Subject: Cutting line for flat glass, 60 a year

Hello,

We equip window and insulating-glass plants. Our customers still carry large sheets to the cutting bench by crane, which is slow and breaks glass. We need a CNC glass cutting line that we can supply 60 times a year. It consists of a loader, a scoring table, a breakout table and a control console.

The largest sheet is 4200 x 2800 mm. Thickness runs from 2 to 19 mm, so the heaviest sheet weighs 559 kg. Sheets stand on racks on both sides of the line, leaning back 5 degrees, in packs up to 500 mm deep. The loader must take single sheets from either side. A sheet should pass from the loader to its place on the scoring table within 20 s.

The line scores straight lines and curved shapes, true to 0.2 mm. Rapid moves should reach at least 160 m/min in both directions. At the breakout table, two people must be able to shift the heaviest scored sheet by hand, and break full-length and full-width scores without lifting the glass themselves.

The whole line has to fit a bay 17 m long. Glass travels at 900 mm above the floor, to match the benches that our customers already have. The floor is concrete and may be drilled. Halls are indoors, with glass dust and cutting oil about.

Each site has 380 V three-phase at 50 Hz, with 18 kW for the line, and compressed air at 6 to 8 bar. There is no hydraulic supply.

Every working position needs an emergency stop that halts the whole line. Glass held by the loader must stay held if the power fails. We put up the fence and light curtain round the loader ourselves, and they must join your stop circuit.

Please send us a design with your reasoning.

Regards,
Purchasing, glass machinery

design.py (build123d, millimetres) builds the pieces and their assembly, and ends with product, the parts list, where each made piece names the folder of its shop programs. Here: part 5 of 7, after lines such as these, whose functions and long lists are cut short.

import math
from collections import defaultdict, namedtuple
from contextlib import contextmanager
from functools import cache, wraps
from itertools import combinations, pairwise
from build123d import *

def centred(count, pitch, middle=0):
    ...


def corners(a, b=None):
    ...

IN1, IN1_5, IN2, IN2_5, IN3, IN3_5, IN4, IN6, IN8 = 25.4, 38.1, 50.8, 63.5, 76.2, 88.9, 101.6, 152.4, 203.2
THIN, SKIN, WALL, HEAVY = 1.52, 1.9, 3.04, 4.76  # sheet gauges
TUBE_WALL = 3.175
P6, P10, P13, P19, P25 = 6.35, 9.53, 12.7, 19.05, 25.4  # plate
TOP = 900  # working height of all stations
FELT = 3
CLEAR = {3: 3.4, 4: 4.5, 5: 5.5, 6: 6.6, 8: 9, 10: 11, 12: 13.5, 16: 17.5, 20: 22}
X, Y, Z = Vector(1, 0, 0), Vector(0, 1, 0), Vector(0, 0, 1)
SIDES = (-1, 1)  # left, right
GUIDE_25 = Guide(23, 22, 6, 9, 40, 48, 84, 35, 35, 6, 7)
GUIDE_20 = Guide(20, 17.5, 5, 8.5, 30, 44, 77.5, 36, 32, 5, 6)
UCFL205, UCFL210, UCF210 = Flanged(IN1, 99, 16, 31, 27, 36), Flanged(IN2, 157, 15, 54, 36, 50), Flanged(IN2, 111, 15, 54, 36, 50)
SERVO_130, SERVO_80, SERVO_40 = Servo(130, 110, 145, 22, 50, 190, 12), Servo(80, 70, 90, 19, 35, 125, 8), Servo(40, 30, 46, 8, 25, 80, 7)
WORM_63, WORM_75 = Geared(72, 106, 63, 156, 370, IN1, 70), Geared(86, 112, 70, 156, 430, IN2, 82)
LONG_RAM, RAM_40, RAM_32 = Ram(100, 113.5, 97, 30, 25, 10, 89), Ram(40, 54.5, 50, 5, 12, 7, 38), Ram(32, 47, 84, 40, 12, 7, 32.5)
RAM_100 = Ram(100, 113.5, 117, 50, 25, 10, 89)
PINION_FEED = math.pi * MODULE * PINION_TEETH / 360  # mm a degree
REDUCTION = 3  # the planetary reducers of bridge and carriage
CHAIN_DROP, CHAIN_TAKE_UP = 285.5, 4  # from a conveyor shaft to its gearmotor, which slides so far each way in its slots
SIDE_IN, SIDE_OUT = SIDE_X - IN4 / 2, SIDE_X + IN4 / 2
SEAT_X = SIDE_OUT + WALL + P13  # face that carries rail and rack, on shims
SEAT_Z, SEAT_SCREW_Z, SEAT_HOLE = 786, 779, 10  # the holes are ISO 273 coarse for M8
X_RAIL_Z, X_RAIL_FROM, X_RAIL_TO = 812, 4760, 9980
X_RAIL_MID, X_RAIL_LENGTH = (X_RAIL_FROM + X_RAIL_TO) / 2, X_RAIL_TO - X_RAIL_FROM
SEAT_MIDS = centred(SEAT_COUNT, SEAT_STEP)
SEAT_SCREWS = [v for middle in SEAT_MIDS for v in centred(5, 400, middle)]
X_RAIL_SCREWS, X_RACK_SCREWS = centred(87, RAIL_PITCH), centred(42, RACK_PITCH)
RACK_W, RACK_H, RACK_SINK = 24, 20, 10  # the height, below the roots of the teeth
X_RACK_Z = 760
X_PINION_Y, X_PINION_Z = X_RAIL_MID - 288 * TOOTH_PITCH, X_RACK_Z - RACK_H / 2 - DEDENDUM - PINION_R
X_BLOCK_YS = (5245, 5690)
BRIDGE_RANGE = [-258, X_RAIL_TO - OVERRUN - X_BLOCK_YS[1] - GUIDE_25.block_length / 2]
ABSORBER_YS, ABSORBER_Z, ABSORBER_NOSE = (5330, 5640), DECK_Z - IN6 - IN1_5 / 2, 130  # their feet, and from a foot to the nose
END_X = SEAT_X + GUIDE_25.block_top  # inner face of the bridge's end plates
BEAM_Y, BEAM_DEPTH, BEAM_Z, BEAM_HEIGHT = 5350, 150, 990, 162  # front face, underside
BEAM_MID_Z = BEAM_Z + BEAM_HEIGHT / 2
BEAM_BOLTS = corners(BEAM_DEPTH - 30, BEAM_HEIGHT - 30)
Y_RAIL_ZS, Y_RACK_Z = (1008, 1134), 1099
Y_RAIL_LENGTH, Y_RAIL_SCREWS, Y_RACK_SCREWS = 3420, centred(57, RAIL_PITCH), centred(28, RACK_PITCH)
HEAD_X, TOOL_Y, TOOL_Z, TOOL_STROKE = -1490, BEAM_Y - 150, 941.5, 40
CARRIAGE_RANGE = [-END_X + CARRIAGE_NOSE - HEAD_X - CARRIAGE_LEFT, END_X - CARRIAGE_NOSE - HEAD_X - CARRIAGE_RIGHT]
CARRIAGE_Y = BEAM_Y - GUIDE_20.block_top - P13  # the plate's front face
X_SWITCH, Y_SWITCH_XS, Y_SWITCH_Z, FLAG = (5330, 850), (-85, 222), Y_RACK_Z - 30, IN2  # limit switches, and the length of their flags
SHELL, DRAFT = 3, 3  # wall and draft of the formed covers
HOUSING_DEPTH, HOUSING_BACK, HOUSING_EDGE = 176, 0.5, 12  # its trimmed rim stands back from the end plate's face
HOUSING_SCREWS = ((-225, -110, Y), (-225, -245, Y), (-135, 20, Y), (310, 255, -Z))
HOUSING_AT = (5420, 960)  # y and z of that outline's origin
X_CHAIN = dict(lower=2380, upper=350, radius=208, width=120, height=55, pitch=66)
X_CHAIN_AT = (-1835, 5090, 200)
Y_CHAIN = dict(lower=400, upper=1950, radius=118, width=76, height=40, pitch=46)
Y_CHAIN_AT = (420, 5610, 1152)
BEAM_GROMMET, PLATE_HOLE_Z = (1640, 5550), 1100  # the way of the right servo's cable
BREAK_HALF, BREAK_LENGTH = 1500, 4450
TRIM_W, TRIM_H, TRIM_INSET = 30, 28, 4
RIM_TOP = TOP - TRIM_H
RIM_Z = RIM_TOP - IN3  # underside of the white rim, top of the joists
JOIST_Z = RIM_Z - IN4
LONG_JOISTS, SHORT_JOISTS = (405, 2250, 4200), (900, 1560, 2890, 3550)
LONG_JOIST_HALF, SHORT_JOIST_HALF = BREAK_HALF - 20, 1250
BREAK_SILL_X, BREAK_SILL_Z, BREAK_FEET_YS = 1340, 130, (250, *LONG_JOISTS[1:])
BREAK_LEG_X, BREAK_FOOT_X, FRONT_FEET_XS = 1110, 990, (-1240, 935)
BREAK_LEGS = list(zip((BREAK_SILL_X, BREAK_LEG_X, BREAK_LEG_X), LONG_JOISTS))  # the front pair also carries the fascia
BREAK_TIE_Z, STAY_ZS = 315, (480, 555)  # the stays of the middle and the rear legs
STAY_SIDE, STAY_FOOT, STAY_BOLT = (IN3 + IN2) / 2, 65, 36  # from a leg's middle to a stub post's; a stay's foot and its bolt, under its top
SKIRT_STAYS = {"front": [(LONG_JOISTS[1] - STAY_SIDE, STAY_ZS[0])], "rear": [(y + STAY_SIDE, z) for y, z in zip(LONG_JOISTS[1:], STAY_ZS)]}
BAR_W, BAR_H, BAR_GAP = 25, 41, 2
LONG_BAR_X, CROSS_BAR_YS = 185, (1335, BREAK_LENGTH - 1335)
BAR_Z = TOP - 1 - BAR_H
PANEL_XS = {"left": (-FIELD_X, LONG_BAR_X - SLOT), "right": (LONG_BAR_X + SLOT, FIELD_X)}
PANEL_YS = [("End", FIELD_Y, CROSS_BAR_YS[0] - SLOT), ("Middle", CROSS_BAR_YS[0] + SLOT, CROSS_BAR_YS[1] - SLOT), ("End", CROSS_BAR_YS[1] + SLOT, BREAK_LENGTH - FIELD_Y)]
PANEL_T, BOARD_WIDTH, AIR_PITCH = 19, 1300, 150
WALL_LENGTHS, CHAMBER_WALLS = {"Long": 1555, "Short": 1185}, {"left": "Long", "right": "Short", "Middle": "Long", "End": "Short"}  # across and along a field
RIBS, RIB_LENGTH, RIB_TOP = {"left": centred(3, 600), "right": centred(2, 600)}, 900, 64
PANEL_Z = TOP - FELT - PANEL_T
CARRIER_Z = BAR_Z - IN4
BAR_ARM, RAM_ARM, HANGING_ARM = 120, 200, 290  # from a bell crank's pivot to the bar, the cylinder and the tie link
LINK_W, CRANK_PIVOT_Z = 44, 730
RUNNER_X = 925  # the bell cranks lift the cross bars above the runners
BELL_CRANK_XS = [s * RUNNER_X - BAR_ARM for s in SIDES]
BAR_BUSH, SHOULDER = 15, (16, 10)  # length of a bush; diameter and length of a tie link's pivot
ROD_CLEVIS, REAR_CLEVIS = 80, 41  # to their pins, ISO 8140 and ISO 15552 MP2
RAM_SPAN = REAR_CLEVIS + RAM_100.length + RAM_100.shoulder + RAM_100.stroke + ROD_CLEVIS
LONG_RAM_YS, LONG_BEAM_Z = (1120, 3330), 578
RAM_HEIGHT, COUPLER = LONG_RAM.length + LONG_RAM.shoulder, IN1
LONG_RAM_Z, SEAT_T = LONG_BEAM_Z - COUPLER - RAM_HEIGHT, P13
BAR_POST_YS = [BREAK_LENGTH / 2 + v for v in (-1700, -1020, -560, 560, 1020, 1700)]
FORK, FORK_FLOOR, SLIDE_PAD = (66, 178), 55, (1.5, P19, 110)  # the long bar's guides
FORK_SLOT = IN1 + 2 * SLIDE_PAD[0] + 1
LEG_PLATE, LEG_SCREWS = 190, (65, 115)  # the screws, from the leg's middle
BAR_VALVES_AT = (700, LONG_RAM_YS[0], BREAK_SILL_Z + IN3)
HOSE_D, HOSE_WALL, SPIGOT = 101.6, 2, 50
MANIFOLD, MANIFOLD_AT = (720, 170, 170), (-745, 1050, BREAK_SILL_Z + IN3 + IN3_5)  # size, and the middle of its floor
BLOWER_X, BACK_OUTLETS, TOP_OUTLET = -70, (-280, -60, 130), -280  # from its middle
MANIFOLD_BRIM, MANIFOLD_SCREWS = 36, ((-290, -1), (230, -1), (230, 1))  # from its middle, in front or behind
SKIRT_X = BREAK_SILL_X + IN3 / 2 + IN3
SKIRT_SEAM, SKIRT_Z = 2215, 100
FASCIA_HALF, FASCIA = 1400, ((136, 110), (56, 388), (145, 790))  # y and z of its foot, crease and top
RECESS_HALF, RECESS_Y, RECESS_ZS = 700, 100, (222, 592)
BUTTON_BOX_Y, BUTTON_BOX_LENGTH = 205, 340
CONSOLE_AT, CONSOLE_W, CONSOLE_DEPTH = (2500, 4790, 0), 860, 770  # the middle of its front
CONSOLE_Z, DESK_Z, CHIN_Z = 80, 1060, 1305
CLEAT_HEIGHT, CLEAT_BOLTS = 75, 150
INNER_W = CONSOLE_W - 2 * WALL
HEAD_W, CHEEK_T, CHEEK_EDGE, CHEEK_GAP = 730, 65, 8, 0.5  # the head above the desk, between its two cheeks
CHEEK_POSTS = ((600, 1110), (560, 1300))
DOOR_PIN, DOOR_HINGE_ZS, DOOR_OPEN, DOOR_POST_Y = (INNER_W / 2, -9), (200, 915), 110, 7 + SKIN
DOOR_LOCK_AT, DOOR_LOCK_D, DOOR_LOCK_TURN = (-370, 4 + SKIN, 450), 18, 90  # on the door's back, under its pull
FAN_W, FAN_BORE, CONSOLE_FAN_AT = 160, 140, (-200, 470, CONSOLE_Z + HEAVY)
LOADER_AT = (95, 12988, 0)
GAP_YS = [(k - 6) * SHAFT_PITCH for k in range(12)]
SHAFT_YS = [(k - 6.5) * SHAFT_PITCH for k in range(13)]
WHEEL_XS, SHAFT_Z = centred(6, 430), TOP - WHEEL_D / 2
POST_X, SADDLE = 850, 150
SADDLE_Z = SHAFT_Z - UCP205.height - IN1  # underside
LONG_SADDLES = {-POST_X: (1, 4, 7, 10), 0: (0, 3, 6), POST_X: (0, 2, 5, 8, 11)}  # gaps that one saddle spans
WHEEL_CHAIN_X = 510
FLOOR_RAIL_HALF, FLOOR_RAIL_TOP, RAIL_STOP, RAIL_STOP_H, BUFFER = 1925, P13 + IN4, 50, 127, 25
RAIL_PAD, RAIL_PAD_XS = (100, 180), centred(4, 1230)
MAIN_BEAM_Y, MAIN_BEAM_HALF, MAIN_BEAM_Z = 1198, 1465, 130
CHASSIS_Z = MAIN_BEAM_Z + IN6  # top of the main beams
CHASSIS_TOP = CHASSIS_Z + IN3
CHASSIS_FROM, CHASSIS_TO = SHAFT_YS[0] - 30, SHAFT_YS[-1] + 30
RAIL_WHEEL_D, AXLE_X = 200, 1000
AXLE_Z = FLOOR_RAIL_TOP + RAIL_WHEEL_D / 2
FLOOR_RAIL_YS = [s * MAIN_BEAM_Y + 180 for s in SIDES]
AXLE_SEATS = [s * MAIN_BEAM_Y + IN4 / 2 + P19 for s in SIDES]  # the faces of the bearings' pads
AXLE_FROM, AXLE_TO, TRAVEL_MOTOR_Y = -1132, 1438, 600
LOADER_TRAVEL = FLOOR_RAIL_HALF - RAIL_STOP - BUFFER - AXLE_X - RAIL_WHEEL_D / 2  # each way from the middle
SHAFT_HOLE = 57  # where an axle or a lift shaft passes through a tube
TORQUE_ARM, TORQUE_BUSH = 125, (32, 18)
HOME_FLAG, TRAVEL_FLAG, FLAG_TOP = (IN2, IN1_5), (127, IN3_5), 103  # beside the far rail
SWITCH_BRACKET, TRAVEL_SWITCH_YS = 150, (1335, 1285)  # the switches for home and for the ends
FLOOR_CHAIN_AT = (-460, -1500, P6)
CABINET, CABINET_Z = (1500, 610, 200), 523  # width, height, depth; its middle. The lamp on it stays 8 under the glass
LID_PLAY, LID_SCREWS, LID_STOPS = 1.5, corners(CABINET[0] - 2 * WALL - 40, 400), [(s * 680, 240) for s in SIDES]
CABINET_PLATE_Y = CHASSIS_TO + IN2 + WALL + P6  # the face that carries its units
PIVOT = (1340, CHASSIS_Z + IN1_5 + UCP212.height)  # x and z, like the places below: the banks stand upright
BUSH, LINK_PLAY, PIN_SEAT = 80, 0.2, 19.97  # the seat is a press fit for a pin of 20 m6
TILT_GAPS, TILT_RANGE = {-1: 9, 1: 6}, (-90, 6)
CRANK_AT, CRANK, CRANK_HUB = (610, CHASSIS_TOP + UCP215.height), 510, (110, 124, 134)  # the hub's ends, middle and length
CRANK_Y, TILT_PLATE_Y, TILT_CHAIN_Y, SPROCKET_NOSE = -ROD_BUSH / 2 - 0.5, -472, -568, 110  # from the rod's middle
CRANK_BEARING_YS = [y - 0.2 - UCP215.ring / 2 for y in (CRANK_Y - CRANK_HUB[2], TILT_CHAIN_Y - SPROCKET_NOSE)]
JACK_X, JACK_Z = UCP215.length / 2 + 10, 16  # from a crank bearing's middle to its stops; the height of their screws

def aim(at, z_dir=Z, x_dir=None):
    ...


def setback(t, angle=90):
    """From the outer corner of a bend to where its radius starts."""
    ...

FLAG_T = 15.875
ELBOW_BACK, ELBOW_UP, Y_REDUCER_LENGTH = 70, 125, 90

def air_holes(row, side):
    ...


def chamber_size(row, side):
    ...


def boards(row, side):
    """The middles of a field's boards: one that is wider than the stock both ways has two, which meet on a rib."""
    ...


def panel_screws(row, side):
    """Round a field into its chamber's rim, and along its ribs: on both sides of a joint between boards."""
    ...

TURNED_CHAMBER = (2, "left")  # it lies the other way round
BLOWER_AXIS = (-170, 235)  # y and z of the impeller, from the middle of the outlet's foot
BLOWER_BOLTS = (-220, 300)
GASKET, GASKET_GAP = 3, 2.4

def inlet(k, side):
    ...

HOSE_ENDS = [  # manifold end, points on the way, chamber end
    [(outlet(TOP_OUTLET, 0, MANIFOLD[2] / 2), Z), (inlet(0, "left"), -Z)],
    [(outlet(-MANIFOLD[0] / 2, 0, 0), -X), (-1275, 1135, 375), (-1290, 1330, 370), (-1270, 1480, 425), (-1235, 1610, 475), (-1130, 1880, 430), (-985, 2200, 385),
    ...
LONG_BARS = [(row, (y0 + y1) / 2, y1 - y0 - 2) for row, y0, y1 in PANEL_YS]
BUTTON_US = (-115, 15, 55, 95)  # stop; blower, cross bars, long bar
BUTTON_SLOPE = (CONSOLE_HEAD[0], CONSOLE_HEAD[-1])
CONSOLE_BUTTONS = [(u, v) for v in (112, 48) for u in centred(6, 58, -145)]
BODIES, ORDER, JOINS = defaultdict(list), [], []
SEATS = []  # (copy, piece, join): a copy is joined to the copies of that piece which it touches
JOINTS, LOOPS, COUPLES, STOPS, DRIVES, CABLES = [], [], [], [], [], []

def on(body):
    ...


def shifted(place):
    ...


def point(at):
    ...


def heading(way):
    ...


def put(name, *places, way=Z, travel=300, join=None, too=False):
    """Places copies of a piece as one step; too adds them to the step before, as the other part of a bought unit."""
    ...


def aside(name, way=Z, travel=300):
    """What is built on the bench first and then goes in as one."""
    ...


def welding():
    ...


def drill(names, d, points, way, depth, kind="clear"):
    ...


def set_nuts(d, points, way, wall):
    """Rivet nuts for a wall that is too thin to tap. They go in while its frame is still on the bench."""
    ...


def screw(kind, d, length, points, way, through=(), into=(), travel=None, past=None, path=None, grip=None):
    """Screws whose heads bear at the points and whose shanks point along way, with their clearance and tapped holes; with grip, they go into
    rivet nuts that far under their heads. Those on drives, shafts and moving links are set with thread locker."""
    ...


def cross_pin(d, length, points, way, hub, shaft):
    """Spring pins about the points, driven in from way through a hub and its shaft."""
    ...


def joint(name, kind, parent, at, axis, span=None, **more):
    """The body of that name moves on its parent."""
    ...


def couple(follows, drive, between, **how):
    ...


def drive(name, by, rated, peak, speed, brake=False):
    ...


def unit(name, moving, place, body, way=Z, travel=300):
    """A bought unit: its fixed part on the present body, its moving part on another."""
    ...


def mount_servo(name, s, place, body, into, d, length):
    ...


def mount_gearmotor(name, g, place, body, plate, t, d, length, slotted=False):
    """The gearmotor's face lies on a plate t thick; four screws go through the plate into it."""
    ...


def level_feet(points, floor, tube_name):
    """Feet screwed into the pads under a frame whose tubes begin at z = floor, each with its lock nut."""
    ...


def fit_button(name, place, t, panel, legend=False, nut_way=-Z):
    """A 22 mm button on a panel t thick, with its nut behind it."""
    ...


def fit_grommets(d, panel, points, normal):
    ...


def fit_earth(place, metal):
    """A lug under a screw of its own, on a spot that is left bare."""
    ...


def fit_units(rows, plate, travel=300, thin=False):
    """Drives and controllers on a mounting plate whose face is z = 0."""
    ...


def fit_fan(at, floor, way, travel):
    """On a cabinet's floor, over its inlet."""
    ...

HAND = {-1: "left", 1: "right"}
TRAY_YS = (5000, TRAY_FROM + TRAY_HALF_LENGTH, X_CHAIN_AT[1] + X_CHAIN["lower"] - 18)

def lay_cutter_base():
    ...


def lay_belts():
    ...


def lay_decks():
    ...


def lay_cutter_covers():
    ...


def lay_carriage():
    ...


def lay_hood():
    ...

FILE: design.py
def lay_bridge():
    drives = {}
    for s in SIDES:
        put("Seat shim", *[aim((s * SIDE_OUT, X_RAIL_MID + v, SEAT_Z), X * s, Y * s) for v in SEAT_SCREWS], way=X * s, travel=20)
        put("Rail seat", *[Pos(s * (SEAT_X - P13 / 2), X_RAIL_MID + v, SEAT_Z) * Rot(0, 0, 180 * (v < 0)) for v in SEAT_MIDS], way=X * s)
        heads = [(s * SEAT_X, X_RAIL_MID + v, SEAT_SCREW_Z) for v in SEAT_SCREWS]
        drill("Rail seat", SEAT_HOLE, heads, -X * s, P13 + 1)
        screw("cap", 8, 30, heads, -X * s, "Seat shim", "Side beam")  # tightened once the screws of rail and rack are started
        rail, rack_at = aim((s * SEAT_X, X_RAIL_MID, X_RAIL_Z), X * s, Y), aim((s * SEAT_X, X_RAIL_MID, X_RACK_Z), X * s, Y * s)
        put("Bridge rail", rail, way=X * s)
        with shifted(rail):
            screw("cap", 6, 25, [(u, 0, GUIDE_25.height - GUIDE_25.sink) for u in X_RAIL_SCREWS], -Z, into="Rail seat")
        with on("bridge"):
            put("Bridge block", *[aim((s * SEAT_X, y, X_RAIL_Z), X * s, Y) for y in X_BLOCK_YS], way=Y, travel=X_RAIL_LENGTH - 250)
        drives[s] = put("Bridge rack", rack_at, way=X * s)
        with shifted(rack_at):
            screw("cap", 6, 25, [(u, 0, RACK_W - RACK_SINK) for u in X_RACK_SCREWS], -Z, into="Rail seat")
    with on("bridge"):
        with aside("bridge beam"):
            put("Bridge beam", (0, BEAM_Y + BEAM_DEPTH / 2, BEAM_MID_Z))
            put("Carriage rail", *[aim((0, BEAM_Y, z), -Y, X) for z in Y_RAIL_ZS], way=-Y)
            screw("cap", 5, 20, [(u, BEAM_Y - GUIDE_20.height + GUIDE_20.sink, z) for u in Y_RAIL_SCREWS for z in Y_RAIL_ZS], Y, into="Bridge beam")
            put("Carriage rack", aim((0, BEAM_Y, Y_RACK_Z), -Y, X), way=-Y)
            screw("cap", 6, 25, [(u, BEAM_Y - RACK_W + RACK_SINK, Y_RACK_Z) for u in Y_RACK_SCREWS], Y, into="Bridge beam")
            flags = [HEAD_X + u + end + s * 12 for s, u, end in zip(SIDES, Y_SWITCH_XS, CARRIAGE_RANGE)]
            put("Carriage flag", *[(x, BEAM_Y - FLAG_T / 2, Y_SWITCH_Z) for x in flags], way=-Y)
            screw("sunk", 5, 25, [(x + u, BEAM_Y - FLAG_T, Y_SWITCH_Z) for x in flags for u in (-14, 14)], Y, "Carriage flag", "Bridge beam")
            spots = [(s * END_X / 2 + u, BEAM_Y + BEAM_DEPTH / 2) for s in SIDES for u in (-780, 0, 780)]
            put("Cover spacer", *[(x, y, BEAM_Z + BEAM_HEIGHT + 13) for x, y in spots])
            put("Beam cover", *[(s * END_X / 2, BEAM_Y + 6, BEAM_Z + BEAM_HEIGHT) for s in SIDES])
            fit_grommets(25, "Beam cover", [(*BEAM_GROMMET, BEAM_Z + BEAM_HEIGHT)], Z)
            screw("button", 6, 35, [(x, y, BEAM_Z + BEAM_HEIGHT + 26 + SKIN) for x, y in spots], -Z, ["Beam cover", "Cover spacer"], "Bridge beam")
            lay_carriage()
        for s, end in zip(SIDES, CARRIAGE_RANGE):
            side, plate, outer = HAND[s], "End plate " + HAND[s], s * (END_X + P19)
            gear = aim((outer, X_PINION_Y, X_PINION_Z), -X * s, -Y * s)
            with aside("end plate " + side, X * s):
                put(plate, (s * END_X, *HOUSING_AT))
                buffer = put("Carriage absorber", aim((s * END_X, CARRIAGE_Y + P13 / 2, BEAM_MID_Z), -X * s), way=-X * s, travel=110)
                drill(plate, 25, [(s * END_X, CARRIAGE_Y + P13 / 2, BEAM_MID_Z)], X * s, P19 + 1, "tap")
                put("Bridge absorber", *[aim((s * END_X, y, ABSORBER_Z), -X * s, Y * k) for k, y in zip(SIDES, ABSORBER_YS)], way=-X * s)
                screw("cap", 8, 30, [(outer, y + a, ABSORBER_Z + b) for y in ABSORBER_YS for a, b in corners(40, 28)], -X * s, plate, "Bridge absorber")
                with shifted(gear):
                    drill(plate, 80, [(0, 0, 0)], Z, P19, "bore")
                    _, output = unit("Bridge reducer", "Bridge reducer output", Pos(), "pinion " + side, way=-Z)
                    with on("rotor " + side):
                        hub = put("Bridge reducer input", aim((0, ELBOW_UP, -ELBOW_BACK), -Y), too=True)
                    screw("button", 6, 35, [(u, v, P19) for u, v in corners(78)], -Z, plate, "Bridge reducer")
                    with on("pinion " + side):
                        wheel = put("Rack pinion", (0, 0, END_X + P19 - SEAT_X - 22), join=("press", "Bridge reducer output"))  # keyed, and set with retaining compound
            STOPS.append({"joint": "carriage", "at": end, "between": ["Carriage plate-1", buffer]})
            screw("cap", 6, 25, [(outer, y + a, X_RAIL_Z + b) for y in X_BLOCK_YS for a, b in corners(GUIDE_25.holes_along)], -X * s, plate, "Bridge block")
            screw("cap", 12, 45, [(outer, BEAM_Y + BEAM_DEPTH / 2 + a, BEAM_MID_Z + b) for a, b in BEAM_BOLTS], -X * s, plate, "Bridge beam")
            put("Proximity switch", aim((outer, *X_SWITCH), X * s), way=X * s, travel=30)
            drill(plate, 12, [(outer, *X_SWITCH)], -X * s, P19 + 1, "tap")
            with shifted(gear):
                servo = mount_servo("Bridge servo", SERVO_130, aim((0, ELBOW_UP, -ELBOW_BACK), -Y, Z * s), "rotor " + side, "Bridge reducer", 8, 30)
                joint("pinion " + side, "hinge", "bridge", (0, 0, 0), Z)
                joint("rotor " + side, "hinge", "bridge", (0, ELBOW_UP, -ELBOW_BACK), Y)
            couple("pinion " + side, "bridge", [wheel, drives[s]], ratio=-s / PINION_FEED)
            couple("rotor " + side, "pinion " + side, [hub, output], ratio=REDUCTION, unit=True)
        drive("bridge", servo, 910, 2730, 3000)  # two servos in step, each 4.8 N m x 3 on a pinion of 60; one is listed for both
    joint("bridge", "slide", "frame", (SEAT_X + 11, X_BLOCK_YS[0], X_RAIL_Z), Y, BRIDGE_RANGE)
    STOPS.extend({"joint": "bridge", "at": end, "between": [f"Bridge absorber-{k}", f"Buffer block-{k}"]} for k, end in enumerate(BRIDGE_RANGE, 1))


def lay_chains_and_housings():
    x, y, z = X_CHAIN_AT
    top, tip = z + 2 * X_CHAIN["radius"], y + X_CHAIN["upper"] - 18
    unit("Bridge chain", "Bridge chain loop", Pos(x, y, z) * Rot(0, 0, 90), "bridge")
    screw("cap", 6, 25, [(x + u, TRAY_YS[2], z + 6) for u in (-35, 35)], -Z, ["Bridge chain", "Chain tray"], "Tray arm", grip=6 + SKIN)
    with on("bridge"):
        put("Chain bracket", Pos(-END_X, tip, top + HEAVY) * Rot(0, 0, -90), way=[X * 4, Y * 60, Z * -80, X * -250])
        screw("button", 6, 35, [(-END_X - P19, tip + u, top + 75) for u in (-25, 25)], X, "End plate left", "Chain bracket")
        screw("cap", 6, 16, [(x + u, tip, top - 6) for u in (-35, 35)], Z, "Bridge chain loop", "Chain bracket")
        x, y, z = Y_CHAIN_AT
        unit("Carriage chain", "Carriage chain loop", Pos(x, y, z) * Rot(0, 0, 180), "carriage")
        spots = [(x - Y_CHAIN["lower"] + 18, y + u) for u in (-18, 18)]
        screw("cap", 5, 20, [(a, b, z + 6) for a, b in spots], -Z, "Carriage chain", "Beam cover", grip=6)
        with on("carriage"):
            screw("button", 5, 16, [(x - Y_CHAIN["upper"] + 18, y + u, z + 2 * Y_CHAIN["radius"] - Y_CHAIN["height"] + 6) for u in (-18, 18)], -Z,
                  "Carriage chain loop", "Carriage chain arm")
        fit_earth(aim((-END_X - P19, 5700, 890), -X, -Z), "End plate left")
        lean = math.tan(math.radians(DRAFT))
        for s in SIDES:
            name = "Bridge housing " + HAND[s]
            put(name, (s * (END_X + HOUSING_BACK), *HOUSING_AT), way=X * s)
            for u, v, way in HOUSING_SCREWS:
                at = Vector(s * (END_X + P19 / 2), HOUSING_AT[0] + u, HOUSING_AT[1] + v) + way * lean * (P19 / 2 - HOUSING_BACK)
                screw("button", 5, 16, [at], (way - X * s * lean).normalized(), name, "End plate " + HAND[s])
    lay_hood()


lay_cutter_base()
lay_belts()
lay_decks()
lay_cutter_covers()
lay_bridge()
lay_chains_and_housings()


# ---------------------------------------------------------------- breakout table
SPACER_YS = (330, 760, SKIRT_SEAM, 3200, 4200)
PANELS = [(k, row, side, (sum(PANEL_XS[side]) / 2, (y0 + y1) / 2)) for k, (row, y0, y1) in enumerate(PANEL_YS) for side in PANEL_XS]
BEARER_XS = [MANIFOLD_AT[0] + BLOWER_X + u for u in BLOWER_BOLTS]


def leg_turn(s, x):
    """An outer leg's plate points in, an inner leg's out."""
    return Rot(0, 0, 90 - 90 * s * (1 if x > BREAK_LEG_X else -1))


LEG_TOPS = [Pos(s * x, y, JOIST_Z - P10) * leg_turn(s, x) for s in SIDES for x, y in BREAK_LEGS]


def lay_breakout_frame():
    sill_z, middle = BREAK_SILL_Z + IN3 / 2, (BREAK_FEET_YS[0] + BREAK_FEET_YS[-1]) / 2
    feet = [(x, BREAK_FEET_YS[0]) for x in FRONT_FEET_XS] + [(s * BREAK_FOOT_X, y) for s in SIDES for y in BREAK_FEET_YS[1:]]
    with aside("breakout frame"):
        with welding():
            put("Breakout sill", (-BREAK_SILL_X, middle, sill_z))
            put("Breakout cross tube", *[(0, y, sill_z) for y in (*BREAK_FEET_YS, *LONG_RAM_YS)])
            put("Breakout sill", (BREAK_SILL_X, middle, sill_z))
            put("Foot pad", *[(x, y, BREAK_SILL_Z - P25 / 2) for x, y in feet], way=-Z)
            put("Breakout leg", *[Pos(s * x, y, (BREAK_SILL_Z + IN3 + JOIST_Z - P10) / 2) * leg_turn(s, x) for s in SIDES for x, y in BREAK_LEGS])
            for k in SIDES:
                put("Stub post", *[Pos(s * (x + (IN3 - IN1_5) / 2), y + k * STAY_SIDE, z) * leg_turn(s, x) for s in SIDES for (x, y), z in zip(BREAK_LEGS[1:], STAY_ZS)], way=Y * k)
            put("Blower bearer", *[(x, sum(BREAK_FEET_YS[:2]) / 2, MANIFOLD_AT[2] - IN3_5 / 2) for x in BEARER_XS])
            put("Short joist", (0, BREAK_FEET_YS[-1] + STAY_SIDE, BREAK_TIE_Z), way=Y)  # ties the rear legs
            put("Leg plate", *[leg * Pos((IN3 - LEG_PLATE) / 2, 0, P10 / 2) for leg in LEG_TOPS])
            put("Stub post", *[(LONG_BAR_X + 85, y, (BREAK_SILL_Z + IN3 + LONG_RAM_Z - SEAT_T) / 2) for y in LONG_RAM_YS])
            put("Cylinder seat", *[(LONG_BAR_X, y, LONG_RAM_Z - SEAT_T) for y in LONG_RAM_YS])
            for s in SIDES:
                put("Skirt spacer", *[Pos(s * (SKIRT_X - IN3 / 2), y, BREAK_SILL_Z + 138) * Rot(0, 0, 90 - 90 * s) for y in SPACER_YS], way=X * s)
        level_feet(feet, BREAK_SILL_Z, "Breakout cross tube")
    fit_earth(Pos(LONG_BAR_X + 115, LONG_RAM_YS[1] + 40, LONG_RAM_Z), "Cylinder seat")


def lay_air_supply():
    with shifted(Pos(*BAR_VALVES_AT)):
        put("Bar valves", Pos())
        screw("cap", 5, 30, [(u, 0, 14) for u in (-64, 64)], -Z, "Bar valves", "Breakout cross tube", travel=45, grip=14)
    x, y, z = MANIFOLD_AT
    with shifted(Pos(x + BLOWER_X, y - MANIFOLD[1] / 2 - 80 - GASKET_GAP, z)):
        put("Blower", Pos())
        with on("blower"):
            put("Blower impeller", aim((0, *BLOWER_AXIS), X, Z), too=True)
        put("Blower gasket", aim((0, 80, MANIFOLD[2] / 2), Y), way=Y, travel=20, join=("glue", "Blower"))
        screw("cap", 10, 30, [(u, BLOWER_AXIS[0] + v, 10) for u in BLOWER_BOLTS for v in (-115, 115)], -Z, "Blower", "Blower bearer", grip=10)
        joint("blower", "hinge", "frame", (0, *BLOWER_AXIS), X)
    drive("blower", ["Blower-1", "Blower impeller-1"], 10, 22, 17100)
    with aside("manifold", [Y * 50, Z * 300]), welding():
        put("Manifold base", MANIFOLD_AT)
        put("Manifold", MANIFOLD_AT)
        put("Spigot", *[aim(Vector(at) + way * SPIGOT / 2, way) for at, way in (h[0] for h in HOSE_ENDS[1:]) if way == Y], way=Y)
        for at, way in (HOSE_ENDS[1][0], HOSE_ENDS[3][0]):
            put("Spigot", aim(Vector(at) + way * SPIGOT / 2, way), way=way)
        put("Spigot", Pos(Vector(HOSE_ENDS[0][0][0]) + Z * SPIGOT / 2))
    spots = [(x + u, y + k * (MANIFOLD[1] + MANIFOLD_BRIM) / 2, z + WALL) for u, k in MANIFOLD_SCREWS]
    screw("cap", 6, 25, spots, -Z, "Manifold base", "Blower bearer", grip=WALL)


def raise_bar(body, rams, spots, z):
    """A bar's two cylinders; the floating couplers are screwed into their rods and into its beam."""
    drill("Bar cylinder rod", 12, [(x, y, z + RAM_HEIGHT) for x, y in spots], -Z, 18, "tap")
    joint(body, "slide", "frame", (*spots[0], z + LONG_RAM.length), Z, [0, LONG_RAM.stroke])
    drive(body, rams[0], 9400, 12600, 60)  # two of 100 mm at 6 and 8 bar; one is listed for both
    STOPS.extend({"joint": body, "at": end, "between": rams[0]} for end in (0, LONG_RAM.stroke))


def bolt_cylinders(spots, z):
    screw("cap", 10, 25, [(x + u, y + v, z - SEAT_T) for x, y in spots for u, v in corners(LONG_RAM.bolts)], Z, "Cylinder seat", "Bar cylinder", past=1,
          path=[Z * -30, Y * -110, Z * -350, X * -1900])


def beside_crank(points):
    """For the pair of brackets or lugs at each of a bell crank's pins."""
    return {k: [Vector(p) + Y * k * (IN1 + P13) / 2 for p in points] for k in SIDES}


def fit_bar_bushes(points, plate):
    drill(plate, 25, [Vector(p) - Y * IN2 for p in points], Y, 2 * IN2, "ream")
    for k in SIDES:
        put("Bar bush", *[aim(Vector(p) + Y * k * (P19 / 2 + 2 * LINK_PLAY), Y * k) for p in points], way=Y * k, travel=BAR_BUSH + 5, join=("press", plate))


def fit_bar_pin(at, plate):
    drill(plate, PIN_SEAT, [at - Y * IN1], Y, IN2, "ream")
    put("Bar pin", aim(at - Y * 25, Y), way=Y, travel=55, join=("press", plate))


def lay_cross_bar(body, y):
    """Two bell cranks carry the bar, and the tie link keeps them in step. The cylinder draws in, and the bar rises level."""
    cranks = [f"{body} crank {HAND[s]}" for s in SIDES]
    tie, cylinder, rod = body + " tie", body + " cylinder", body + " lift"
    pivots = [Vector(x, y, CRANK_PIVOT_Z) for x in BELL_CRANK_XS]
    lifts, bolts = [p + X * BAR_ARM for p in pivots], [p - Z * HANGING_ARM - Y * (P19 + SHOULDER[1]) / 2 for p in pivots]
    eye = pivots[1] - Z * RAM_ARM
    anchor = eye + X * RAM_SPAN
    for crank, pivot in zip(cranks, pivots):
        with on(crank):
            put("Bell crank", pivot, way=-X, travel=200)
            fit_bar_pin(pivot, "Bell crank")
        joint(crank, "hinge", "frame", pivot, -Y)
    with on(body), aside(body + " carrier"):
        with welding():
            put("Cross carrier", (0, y, CARRIER_Z + IN4 / 2))
            for k, spots in beside_crank(lifts).items():
                put("Bar lug", *spots, way=Y * k)
        fit_bar_bushes(lifts, "Bar lug")
    place = aim(anchor - X * REAR_CLEVIS, -X, Z)
    with on(cylinder):
        ram = [put("Crank cylinder", place, way=-Z)]
    with on(rod):
        ram.append(put("Crank cylinder rod", place * Pos(0, 0, RAM_100.stroke), too=True))
    fit_bar_pin(anchor, "Cylinder bracket")
    with on(cranks[1]):
        fit_bar_pin(eye, "Bell crank")
    with on(tie):
        put("Tie link", bolts[0], way=-Y, travel=40)
        drill("Tie link", SHOULDER[0], [p - Y * P10 for p in bolts], Y, 2 * P10, "ream")
    for crank, lift, bolt in zip(cranks, lifts, bolts):
        with on(crank):
            put("Pivot bolt", aim(bolt - Y * SHOULDER[1] / 2, -Y), way=-Y, travel=35)
            drill("Bell crank", 12, [bolt], Y, IN1_5, "tap")
            fit_bar_pin(lift, "Bell crank")
    joint(body, "hinge", cranks[0], lifts[0], Y)
    joint(tie, "hinge", cranks[1], bolts[1], Y)
    joint(cylinder, "hinge", "frame", anchor, Y)
    joint(rod, "slide", cylinder, place.position - X * RAM_100.length, X, [0, RAM_100.stroke])
    LOOPS.extend({"between": pair, "at": point(at), "axis": heading(Y)} for *pair, at in ((rod, cranks[1], eye), (tie, cranks[0], bolts[0]), (body, cranks[1], lifts[1])))
    drive(rod, ram, 4400, 5800, 100)  # 100 mm less its rod, at 6 and 8 bar: the cranks make 7300 and 9600 N of it, over 30 mm
    STOPS.extend({"joint": rod, "at": end, "between": ram} for end in (0, RAM_100.stroke))


def lay_long_bar(spots):
    """Its carriers drop in from above; the beam is screwed to their posts from below, through holes in its lower wall."""
    top = LONG_BEAM_Z + IN3
    with on("long bar"):
        for k, (row, y, _) in enumerate(LONG_BARS):
            with aside(f"long bar carrier {k + 1}"), welding():
                put(row + " carrier", (LONG_BAR_X, y, BAR_Z - IN1_5 / 2))
                put("Bar post", *[(LONG_BAR_X, v, (top + BAR_Z - IN1_5) / 2) for v in BAR_POST_YS[2 * k:2 * k + 2]], way=-Z)
        with aside("long beam", -Z):
            put("Long beam", (LONG_BAR_X, BREAK_LENGTH / 2, LONG_BEAM_Z + IN3 / 2))
            set_nuts(12, [(*spot, LONG_BEAM_Z) for spot in spots], Z, "Long beam")
        drill("Long beam", 20, [(LONG_BAR_X, v, LONG_BEAM_Z) for v in BAR_POST_YS], Z, 10)
        screw("cap", 10, 25, [(LONG_BAR_X, v, top - TUBE_WALL) for v in BAR_POST_YS], Z, "Long beam", "Bar post", travel=100)
        put("Rod coupler", *[(*spot, LONG_RAM_Z + RAM_HEIGHT) for spot in spots], way=-Z, travel=40)
    raise_bar("long bar", [unit("Bar cylinder", "Bar cylinder rod", (*spot, LONG_RAM_Z), "long bar", way=-Z, travel=40) for spot in spots], spots, LONG_RAM_Z)


def lay_breakout_top():
    """The top is welded and painted with its chambers. The bars go in after that, and it is screwed down on the legs."""
    forks = [Pos(LONG_BAR_X, y + k * (IN2 + P19) / 2, JOIST_Z) for k, y in zip(SIDES, (SHORT_JOISTS[0], SHORT_JOISTS[-1]))]
    long_rams = [(LONG_BAR_X, y) for y in LONG_RAM_YS]
    pivots = [(x, y, CRANK_PIVOT_Z) for x in BELL_CRANK_XS for y in CROSS_BAR_YS]
    with aside("breakout top", travel=500):
        with welding():
            put("Runner", *[(s * RUNNER_X, (LONG_JOISTS[0] + LONG_JOISTS[-1]) / 2, JOIST_Z - IN3 / 2) for s in SIDES])
            for spots in beside_crank(pivots).values():
                put("Crank bracket", *spots, way=-X)
            put("Cylinder bracket", *[(BELL_CRANK_XS[1] + RAM_SPAN, y, CRANK_PIVOT_Z - RAM_ARM) for y in CROSS_BAR_YS], way=X)
            put("Long joist", *[(0, y, JOIST_Z + IN4 / 2) for y in LONG_JOISTS])
            for s in SIDES:
                put("Joist cap", *[(s * (LONG_JOIST_HALF + SKIN / 2) - SKIN / 2, y, JOIST_Z + IN4 / 2) for y in LONG_JOISTS], way=X * s)
            put("Short joist", *[(0, y, JOIST_Z + IN4 / 2) for y in SHORT_JOISTS])
            put("Bar fork", *forks)
            put("Rim side", *[(s * (BREAK_HALF - IN1), BREAK_LENGTH / 2, RIM_Z + IN3 / 2) for s in SIDES])
            ends = [BREAK_LENGTH / 2 + s * (BREAK_LENGTH / 2 - IN1) for s in SIDES]
            put("Rim end", *[(0, y, RIM_Z + IN3 / 2) for y in ends])
            for s in SIDES:
                put("Rim cap", *[(s * (BREAK_HALF - SKIN / 2) - SKIN / 2, y, RIM_Z + IN3 / 2) for y in ends], way=X * s)
        for k, row, side, (x, y) in PANELS:
            with aside(f"chamber {side} {k + 1}"), welding():
                put(f"{row} chamber {side}", Pos(x, y, RIM_Z) * Rot(0, 0, 180 * ((k, side) == TURNED_CHAMBER)), join=("weld", "Long joist", "Short joist"))
                put("Chamber rib", *[Pos(x + u, y, RIM_Z + THIN) * Rot(0, 0, 90) for u in RIBS[side]])
                for way, turn, size in zip((row, side), (90, 0), chamber_size(row, side)):
                    put(CHAMBER_WALLS[way] + " chamber wall", *[Pos(x, y, RIM_Z + THIN) * Rot(0, 0, turn + a) * Pos(THIN / 2, size / 2) for a in (0, 180)])
                put("Spigot", Pos(Vector(inlet(k, side)) - Z * SPIGOT / 2), way=-Z)
        put("Slide pad", *[fork * aim((k * FORK_SLOT / 2, 0, FORK[1] - SLIDE_PAD[2] / 2), -X * k, Y) for fork in forks for k in SIDES], join=("glue", "Bar fork"))
        fit_bar_bushes(pivots, "Crank bracket")
        lay_long_bar(long_rams)
        for body, y in zip(("front bar", "rear bar"), CROSS_BAR_YS):
            lay_cross_bar(body, y)
    screw("cap", 10, 30, [(leg * Pos(-u, 0)).position for leg in LEG_TOPS for u in LEG_SCREWS], Z, "Leg plate", "Long joist", grip=P10)
    bolt_cylinders(long_rams, LONG_RAM_Z)
    for name, ends in zip([f"{a} {b}" for b in ("left", "right") for a in ("front", "middle", "rear")], HOSE_ENDS):
        put("Air hose " + name, ends[0][0], way="threaded", join=("press", "Spigot"))
        put("Hose clip", *[aim(Vector(at) + way * SPIGOT / 2, way, X if way.Z else Z) for at, way in (ends[0], ends[-1])], way="opened", join=("clamp", "Air hose " + name))


def lay_breakout_deck():
    for k, row, side, (x, y) in PANELS:
        for u in boards(row, side):
            put(f"{row} panel {side}", Pos(x + u, y, PANEL_Z + PANEL_T / 2) * Rot(0, 0, 180 * (u > 0)))  # on a bead of sealant
        for metal, spots in zip((["Long chamber wall", "Short chamber wall"], "Chamber rib"), panel_screws(row, side)):
            heads = [Vector(x + u, y + v, TOP - FELT) for u, v in spots]
            drill(f"{row} panel {side}", CLEAR[4], heads, -Z, PANEL_T + 1, "sunk")
            drill(metal, 3.3, heads, -Z, PANEL_T + 2 * THIN)
            put("Panel screw", *[p - Z * 0.5 for p in heads], travel=30)
        put(f"{row} felt {side}", (x, y, TOP - FELT), join=("glue", f"{row} panel {side}"))
        if k < 2:
            drill(f"{row} panel {side}", 3, [(x + u, y + v, TOP - FELT) for u, v in air_holes(row, side)], -Z, PANEL_T + 1)
    JOINS.append(["Middle panel left-1", "Middle panel left-2", "glue"])
    with on("long bar"):
        for (row, y, length), shift in zip(LONG_BARS, (10, 0, -10)):
            put(row + " bar", (LONG_BAR_X, y + shift, BAR_Z + BAR_H / 2))
            screw("sunk", 5, 60, [(LONG_BAR_X, y + v, TOP - 1) for v in (-420, 420)], -Z, row + " bar", row + " carrier", grip=BAR_H)
    for name, y in zip(("front bar", "rear bar"), CROSS_BAR_YS):
        with on(name):
            put("Cross bar", (0, y, (TOP - 1 + CARRIER_Z + IN4) / 2))
            screw("sunk", 5, 60, [(x, y, TOP - 1) for x in centred(3, 1200)], -Z, "Cross bar", "Cross carrier", grip=TOP - 1 - CARRIER_Z - IN4)
    inset = TRIM_INSET + TRIM_W / 2
    with shifted(Pos(0, BREAK_LENGTH / 2, RIM_TOP + TRIM_H / 2)):
        for turn, trim, rim, out, spots in [(a, "End trim", "Rim end", BREAK_LENGTH / 2, centred(4, 940)) for a in (0, 180)] + [(a, "Side trim", "Rim side",
                BREAK_HALF, centred(5, 1060)) for a in (90, 270)]:
            with shifted(Rot(0, 0, turn) * Pos(0, inset - out, 0)):
                put(trim, Pos())
                screw("sunk", 5, 60, [(u, 0, TRIM_H / 2) for u in spots], -Z, trim, rim, grip=TRIM_H)


def lay_breakout_covers():
    with aside("fascia", -Y):
        with welding():
            put("Fascia upper", (0, *FASCIA[1]))
            put("Fascia bracket", *[(s * (BREAK_SILL_X + IN3 / 2 + HEAVY / 2) - HEAVY / 2, 0, 0) for s in SIDES], way=Y)
            put("Recess cheek", *[(s * (RECESS_HALF + HEAVY / 2) - HEAVY / 2, 0, 0) for s in SIDES], way=Y)
            put("Fascia lower", (0, *FASCIA[1]), way=-Y)
        put("Recess floor", (0, RECESS_Y + SKIN, 0), way=Y, join=("weld", "Recess cheek"))
    put("Badge", (0, RECESS_Y, 380), way=-Y, join=("glue", "Recess floor"))
    for s in SIDES:
        side, face = HAND[s], s * (SKIRT_X + SKIN)
        screw("cap", 6, 25, [(s * (BREAK_SILL_X + IN3 / 2 + HEAVY), LONG_JOISTS[0], z) for z in (420, 650)], -X * s, "Fascia bracket", "Breakout leg", grip=HEAVY)
        stays = {end: [Pos(s * (BREAK_LEG_X + IN3 / 2), y, z) * Rot(0, 0, -90 * s) for y, z in spots] for end, spots in SKIRT_STAYS.items()}
        with aside("skirt front " + side, X * s, 400), welding():
            put("Skirt front " + side, (s * SKIRT_X, SKIRT_SEAM, SKIRT_Z))
            put("Skirt stay", *stays["front"], way=-X * s)
        with aside("skirt rear " + side, X * s, 400), welding():
            put("Skirt rear " + side, (s * SKIRT_X, SKIRT_SEAM, SKIRT_Z))
            put("Skirt gusset", Pos(s * SKIRT_X, SKIRT_SEAM + 1487, SKIRT_Z + 412) * Rot(0, 0, -90 * s), way=-X * s)
            put("Skirt stay", *stays["rear"], way=-X * s)
        screw("cap", 10, 30, [stay.position + X * s * HEAVY - Z * STAY_BOLT for stay in stays["front"] + stays["rear"]], -X * s, "Skirt stay", "Stub post", grip=HEAVY)
        put("Packing washer", *[aim((s * SKIRT_X, SPACER_YS[0], z), X * s) for z in (200, 335)], way=X * s, travel=10)
        put("Corner panel " + side, (face, 0, 0), way=X * s)
        screw("button", 6, 20, [(face, SKIRT_SEAM - 12, z) for z in (175, 310)], -X * s, "Skirt front " + side, "Skirt spacer", grip=SKIN)
        screw("button", 6, 20, [(face, y, z) for y, z in ((SKIRT_SEAM + 12, 260), (SPACER_YS[3], 335), (SPACER_YS[4], 200), (SPACER_YS[4], 335))], -X * s,
              "Skirt rear " + side, "Skirt spacer", grip=SKIN)
        screw("button", 6, 20, [(face + s * SKIN, SPACER_YS[1], 200)], -X * s, ["Corner panel " + side, "Skirt front " + side], "Skirt spacer", grip=2 * SKIN)
        screw("button", 6, 20, [(face + s * SKIN, SPACER_YS[0], z) for z in (200, 335)], -X * s, "Corner panel " + side, "Skirt spacer", grip=2 * SKIN)
        with shifted(Pos(s * BREAK_HALF, BUTTON_BOX_Y, RIM_Z) * Rot(0, 0, 90 * s)):
            with aside("button box " + side, -Y):
                with welding():
                    put("Button box", Pos())
                    for end in SIDES:
                        put("Button box end", (end * (BUTTON_BOX_LENGTH + THIN) / 2 - THIN / 2, 0, 0), way=X * end)
                reach = (48 + setback(THIN, 45)) / math.sqrt(2)
                for name, u in zip(("Stop button", "Green button", "Red button", "White button"), BUTTON_US):
                    fit_button(name, aim((u, -reach, -reach), (0, -1, 1), X), THIN, side, legend=True)
            screw("button", 6, 20, [(u, 18, -THIN) for u in (-55, 145)], Z, "Button box", "Rim side", grip=THIN)


lay_breakout_frame()
lay_air_supply()
lay_breakout_top()
lay_breakout_deck()
lay_breakout_covers()


# ---------------------------------------------------------------- console
PLATE_Y = 600
SIDE_GROMMET, PLATE_GROMMET, CHIN_GROMMET, DESK_GROMMET = (670, 160), (330, 160), (150, 440), (300, 190)  # y and z, x and z, x and y, x and y
CONSOLE_UNITS = [("Main breaker", -330, 850), ("Contactor", -210, 850), ("Safety relay", -120, 850), ("Power supply", -30, 850), ("Industrial PC", 220, 830),
                 ("Bridge drive", -330, 530), ("Bridge drive", -210, 530), ("Carriage drive", -105, 530), ("Swivel drive", -25, 530), ("Inverter", 110, 530),
                 ("Inverter", 240, 530)]
CONSOLE_RESISTORS = [("Braking resistor", u, 697) for u in (-280, -55)]
CONSOLE_BRANCHES, CONSOLE_EARTH, SWITCH_AT = ("Branch breakers", -200, 330), ("Earth bar", 80, 330), (300, CONSOLE_DEPTH, 760)

def lay_console():
    low, high = (Vector(0, *p) for p in BUTTON_SLOPE)
    slope = aim(low, X.cross(high - low), X)
    with aside("console"):
        with welding():
            put("Console floor", (0, 0, CONSOLE_Z))
            for s in SIDES:
                put("Console side", (s * (CONSOLE_W - WALL) / 2 - WALL / 2, 0, 0), way=X * s)
            put("Mounting plate", (0, PLATE_Y + WALL, 0))
            put("Door post", *[Pos(s * (INNER_W - IN1) / 2, DOOR_POST_Y + IN1 / 2, (CONSOLE_Z + HEAVY + DESK_Z - 100) / 2) for s in SIDES])
            put("Console desk", Pos(), way=-Y, travel=CONSOLE_DEPTH)
            put("Console head side", *[(s * (HEAD_W - WALL) / 2 - WALL / 2, 0, 0) for s in SIDES])
            for s in SIDES:
                put("Cheek post", *[Pos(s * (HEAD_W + CHEEK_T - SHELL) / 2, y, z) * Rot(0, 0, 90 - 90 * s) for y, z in CHEEK_POSTS], way=X * s)
            put("Console chin", Pos())
            put("Console back", Pos(), way=Y)
        feet = [(u, CONSOLE_DEPTH / 2 + v) for u, v in corners(CONSOLE_W - 120, CONSOLE_DEPTH - 160)]
        set_nuts(10, [(u, v, CONSOLE_Z) for u, v in feet], Z, "Console floor")
        put("Console foot", *[(u, v, 0) for u, v in feet], way=-Z, travel=30)
    for s in SIDES:
        fit_grommets(84, "Console side", [(s * CONSOLE_W / 2, *SIDE_GROMMET)], X * s)
    fit_grommets(84, "Mounting plate", [(PLATE_GROMMET[0], PLATE_Y, PLATE_GROMMET[1])], -Y)
    fit_grommets(25, "Console chin", [(*CHIN_GROMMET, CHIN_Z - 10)], Z)
    fit_grommets(25, "Console desk", [(*DESK_GROMMET, DESK_Z)], Z)
    fit_fan(CONSOLE_FAN_AT, "Console floor", -Y, PLATE_Y)
    with shifted(aim((0, PLATE_Y, 0), -Y, X)):
        fit_units([*CONSOLE_UNITS, *CONSOLE_RESISTORS, CONSOLE_BRANCHES, CONSOLE_EARTH], "Mounting plate", PLATE_Y + 20, thin=True)
    with shifted(Pos(PLATE_GROMMET[0], PLATE_Y - 100, CONSOLE_Z + HEAVY)):
        put("Cable cleat", Pos(), travel=40)
        screw("button", 6, 35, [(u, 0, 10) for u in centred(2, CLEAT_BOLTS)], -Z, "Cable cleat", "Console floor", grip=10)
    with shifted(aim(SWITCH_AT, Y, -X)):
        put("Main switch", Pos())
        screw("cap", 5, 20, [(0, v, 3) for v in (-90, 90)], -Z, "Main switch", "Console back", grip=3)
    colours = ("Black", "Green", "Red", "Green", "Black", "Yellow", "White", "Yellow", "Red", "Black", "White", "Stop")
    with shifted(slope):
        put("Button plate", Pos(), travel=80)
        for colour, (u, v) in zip(colours, CONSOLE_BUTTONS):
            fit_button(colour + " button", Pos(u, v, THIN), SKIN + THIN, "console", nut_way=[Z * -60, Y * -750])
    tilt = Vector(0, 57, 270).normalized()
    foot = Vector(0, 385, CHIN_Z - 10)
    with aside("monitor"):
        put("Monitor stand", Pos(foot + Y * 57))
        with shifted(aim(foot + tilt * 200, X.cross(tilt), X)):
            put("Monitor", Pos())
            put("Monitor screen", (0, 6, 58), too=True)
            screw("button", 4, 12, [(u, v, -P6) for u, v in corners(100)], Z, "Monitor stand", "Monitor")
    spots = [(u, foot.Y + 90) for u in (-45, 45)]
    screw("cap", 6, 16, [(u, v, foot.Z - SKIN) for u, v in spots], Z, "Console chin", "Monitor stand")
    JOINS.append([put("Keyboard", (-150, 115, DESK_Z)), "Console desk-1", "rests"])
    JOINS.append([put("Mouse", Pos(190, 110, DESK_Z) * Rot(0, 0, 60)), "Console desk-1", "rests"])
    with aside("console door", [X * 18, Y * -300]):
        with on("console door"):
            put("Console door", (0, 4 + SKIN, 0))
            put("Door handle", aim((-370, 4, 765), -Y, X), way=-Y, join=("snap", "Console door"))
            spots = [Vector(DOOR_PIN[0] - u, 0, z + 20) for z in DOOR_HINGE_ZS for u in (40, 60)]
            set_nuts(5, [p + Y * 4 for p in spots], Y, "Console door")
        hinges = [unit("Door hinge", "Door hinge leaf", (*DOOR_PIN, z), "console door", way=-Y) for z in DOOR_HINGE_ZS]
        with on("console door"):
            screw("cap", 5, 20, spots, Y, "Door hinge leaf")
            with shifted(aim(DOOR_LOCK_AT, -Y, -X)):
                drill("Console door", DOOR_LOCK_D + 0.5, [(0, 0, 0)], Z, SKIN)
                lock = unit("Door lock", "Door lock tongue", Pos(), "door lock", way=-Z, travel=40)
                screw("button", 4, 12, [(0, v, SKIN) for v in (-18, 18)], -Z, "Console door", "Door lock", past=3)
    ORDER[-1]["turn"] = {"at": point((IN1 - INNER_W / 2, DOOR_POST_Y + IN1, 0)), "axis": heading(Z), "angle": -1.5}  # its tongue is hooked behind the left post first
    screw("cap", 5, 20, [((INNER_W - IN1) / 2, DOOR_POST_Y - 4, z - v) for z in DOOR_HINGE_ZS for v in (8, 24)], Y, "Door hinge", "Door post", travel=50, grip=4)
    joint("console door", "hinge", "frame", (*DOOR_PIN, DOOR_HINGE_ZS[0] + 15), Z, [0, DOOR_OPEN], holds_by="hand", after={"door lock": DOOR_LOCK_TURN})
    STOPS.extend({"joint": "console door", "at": at, "between": hinges[0]} for at in (0, DOOR_OPEN))
    joint("door lock", "hinge", "console door", DOOR_LOCK_AT, Y, [0, DOOR_LOCK_TURN], holds_by=lock)
    STOPS.extend({"joint": "door lock", "at": at, "between": lock} for at in (0, DOOR_LOCK_TURN))
    for s in SIDES:
        put("Console cheek " + HAND[s], (s * HEAD_W / 2, 0, 0), way=X * s, travel=100)
        screw("button", 5, 16, [(s * CONSOLE_W / 2, y, z) for y, z in CHEEK_POSTS], -X * s, "Console cheek " + HAND[s], "Cheek post")
        put("Console side cover", (s * (CONSOLE_W + SKIN) / 2 - SKIN / 2, 0, 0), way=X * s, travel=100)
        screw("button", 4, 12, [(s * (CONSOLE_W / 2 + SKIN), y, z) for y in (70, 560) for z in (140, 980)], -X * s, "Console side cover", "Console side")


with shifted(Pos(*CONSOLE_AT)):
    lay_console()


# ---------------------------------------------------------------- loader
LOADER_UNITS = [("Contactor", -620, 120), ("Power supply", -500, 120), ("Loader PLC", -320, 120), *[("Inverter", u, 90) for u in centred(6, 130, 250)]]
LOADER_STARTER, LOADER_BRANCHES, LOADER_EARTH = ("Motor starter", -175, 90), ("Branch breakers", -420, -90), ("Earth bar", 100, -170)
LOADER_RELAY, LOADER_RESISTORS = ("Safety relay", -125, -110), [("Braking resistor", u, -110) for u in (300, 540)]
BAY_X = POST_X / 2


def lay_floor_rails():
    inside = FLOOR_RAIL_YS[1] - IN1
    with aside("track"), welding():
        put("Rail pad", *[(x, y, 0) for x in RAIL_PAD_XS for y in FLOOR_RAIL_YS])
        put("Gauge tie", *[(x, sum(FLOOR_RAIL_YS) / 2, P13 / 2) for x in RAIL_PAD_XS[1:3]])
        put("Floor rail", *[(0, y, FLOOR_RAIL_TOP - IN4 / 2) for y in FLOOR_RAIL_YS])
        put("Rail stop", *[Pos(s * (FLOOR_RAIL_HALF - RAIL_STOP / 2), FLOOR_RAIL_YS[1], FLOOR_RAIL_TOP + RAIL_STOP_H / 2) * Rot(0, 0, 90 - 90 * s) for s in SIDES])
        put("Home flag", (0, inside - HOME_FLAG[1] / 2, FLAG_TOP - P13 / 2))
        put("Travel flag", *[(s * (LOADER_TRAVEL - 100 + TRAVEL_FLAG[0] / 2), inside - TRAVEL_FLAG[1] / 2, FLAG_TOP - P13 / 2) for s in SIDES])
    for s in SIDES:
        at = (s * (FLOOR_RAIL_HALF - RAIL_STOP), FLOOR_RAIL_YS[1], AXLE_Z)
        put("Buffer", aim(at, -X * s), way=-X * s, travel=25)
        drill("Rail stop", 10, [at], X * s, 25, "tap")
    drill("Floor rail", 20, [(s * (FLOOR_RAIL_HALF - u), FLOOR_RAIL_YS[0] - IN1, 70) for s in SIDES for u in (60, 150)], Y, IN2)  # for the plates that lengthen the track
    put("Floor chain strip", (0, FLOOR_CHAIN_AT[1], P6 / 2))


def tilt_frame(s):
    """A bank's drive: the rod lies in y = 0, the bank toward +x."""
    return Pos(0, GAP_YS[TILT_GAPS[s]], 0) * Rot(0, 0, 90 - 90 * s)


def lay_chassis():
    level = CHASSIS_Z + IN3 / 2
    with welding():
        put("Main beam", *[(0, s * MAIN_BEAM_Y, MAIN_BEAM_Z + IN6 / 2) for s in SIDES])
        put("Pivot pad", *[(u, v, CHASSIS_Z + IN1_5 / 2) for u, v in corners(2 * PIVOT[0], 2 * MAIN_BEAM_Y)])
        put("Axle pad", *[aim((s * AXLE_X, y - P19, AXLE_Z), Y, X) for s in SIDES for y in AXLE_SEATS], way=Y, travel=40)
        put("Longitudinal", *[(x, (CHASSIS_FROM + CHASSIS_TO) / 2, level) for x in LONG_SADDLES])
        put("Chassis end", (0, CHASSIS_FROM - IN1, level), (0, CHASSIS_TO + IN1, level))
        for s in SIDES:
            with shifted(tilt_frame(s)):
                put("Crank bearer", *[(BAY_X, y, CHASSIS_TOP - IN1) for y in CRANK_BEARING_YS])
                put("Bearing stop", *[(CRANK_AT[0] + k * (JACK_X + IN1 / 2), y, CHASSIS_TOP + IN1_5 / 2) for k in SIDES for y in CRANK_BEARING_YS])
                put("Tilt motor plate", (0, TILT_PLATE_Y, 0))
        put("Travel motor plate", (AXLE_X, TRAVEL_MOTOR_Y - (P10 + TORQUE_BUSH[1]) / 2, AXLE_Z), way=X)
        put("Switch bracket", (0, MAIN_BEAM_Y + SWITCH_BRACKET / 2, MAIN_BEAM_Z - P10 / 2), way=-Z)
        put("Wheel motor plate", Pos(WHEEL_CHAIN_X - 24 + P10, SHAFT_YS[0], SHAFT_Z - CHAIN_DROP) * Rot(0, 0, 180))
        put("Pump shelf", (-BAY_X, GAP_YS[0], CHASSIS_TOP))
        long = [(x, GAP_YS[k]) for x, gaps in LONG_SADDLES.items() for k in gaps]
        short = [(x, y) for x, gaps in LONG_SADDLES.items() for k, y in enumerate(SHAFT_YS) if k not in gaps and k - 1 not in gaps]
        put("Saddle post", *[(x, y, (CHASSIS_TOP + SADDLE_Z) / 2) for x, y in long + short])
        put("Long saddle", *[(x, y, SADDLE_Z + IN1 / 2) for x, y in long])
        put("Short saddle", *[(x, y, SADDLE_Z + IN1 / 2) for x, y in short])
        put("Loader cabinet", aim((0, CHASSIS_TO + IN2, CABINET_Z), Y, -X), way=Y)
        put("Cabinet plate", aim((0, CABINET_PLATE_Y - P6, CABINET_Z), Y, -X), way=Y)
        put("Cover block", *[(u, CHASSIS_TO + IN2 + CABINET[2] - P19 / 2, CABINET_Z + v) for u, v in LID_SCREWS], way=Y)
    put("Proximity switch", *[(0, y, MAIN_BEAM_Z) for y in TRAVEL_SWITCH_YS], travel=30)
    drill("Switch bracket", 12, [(0, y, MAIN_BEAM_Z) for y in TRAVEL_SWITCH_YS], -Z, P10 + 1, "tap")


def lay_axle(s):
    x, body = s * AXLE_X, "axle " + HAND[s]
    drill("Main beam", SHAFT_HOLE, [(x, y - P19 - IN4, AXLE_Z) for y in AXLE_SEATS], Y, IN4)
    for y in AXLE_SEATS:
        put("Axle bearing", aim((x, y, AXLE_Z), Y, X), way=-Z)
        with on(body):
            put("Axle bearing ring", aim((x, y + UCF210.ring / 2, AXLE_Z), Y), too=True, join=("press", "Axle"))  # locked by its grub screws
        screw("cap", 12, 30, [(x + u, y + UCF210.foot, AXLE_Z + v) for u, v in corners(UCF210.bolts)], -Y, "Axle bearing", "Axle pad", travel=60, past=5)
    if s > 0:
        bush = Vector(x, TRAVEL_MOTOR_Y - P10 / 2, AXLE_Z + TORQUE_ARM)
        with aside("travel motor", Y, 120):
            put("Torque arm", aim((x, TRAVEL_MOTOR_Y, AXLE_Z), -Y, Z))
            put("Torque bush", aim(bush, Y), way=Y, travel=20, join=("press", "Torque arm"))
            drill("Torque arm", TORQUE_BUSH[0], [bush + Y * P10 / 2], -Y, P10, "bore")
            motor = mount_gearmotor("Travel gearmotor", WORM_75, aim((x, TRAVEL_MOTOR_Y, AXLE_Z), -Y, -X), body, "Torque arm", P10, 8, 20)
        screw("cap", 12, 30, [bush + Y * TORQUE_BUSH[1] / 2], -Y, into="Travel motor plate")
        SEATS.append((motor[1], "Axle", "press"))  # its shrink disc
        drive("loader travel", motor, 2500, 5000, 290, brake=True)  # 1.1 kW, 50:1, wheels of 200; its ramps stay under the wheels' grip, and each pass of the home flag zeroes it
    with on(body):
        put("Guide wheel", aim((x, FLOOR_RAIL_YS[0], AXLE_Z), -Y, Z), way=-Z)
        put("Axle", (x, (AXLE_FROM + AXLE_TO) / 2, AXLE_Z), way=Y, travel=AXLE_TO - AXLE_FROM)
        wheel = put("Rail wheel", aim((x, FLOOR_RAIL_YS[1], AXLE_Z), Y, Z), way=Y, travel=100)
        for name, y, k in zip(("Guide wheel", "Rail wheel"), FLOOR_RAIL_YS, SIDES):
            cross_pin(10, 80, [(x, y + k * 48, AXLE_Z)], -Z, name, "Axle")
    joint(body, "hinge", "loader travel", (x, AXLE_SEATS[0] + 25, AXLE_Z), Y)
    couple(body, "loader travel", [wheel, "Floor rail-2"], friction=True)
    STOPS.append({"joint": "loader travel", "at": s * LOADER_TRAVEL - LOADER_AT[0], "between": [wheel, f"Buffer-{1 + (s > 0)}"]})
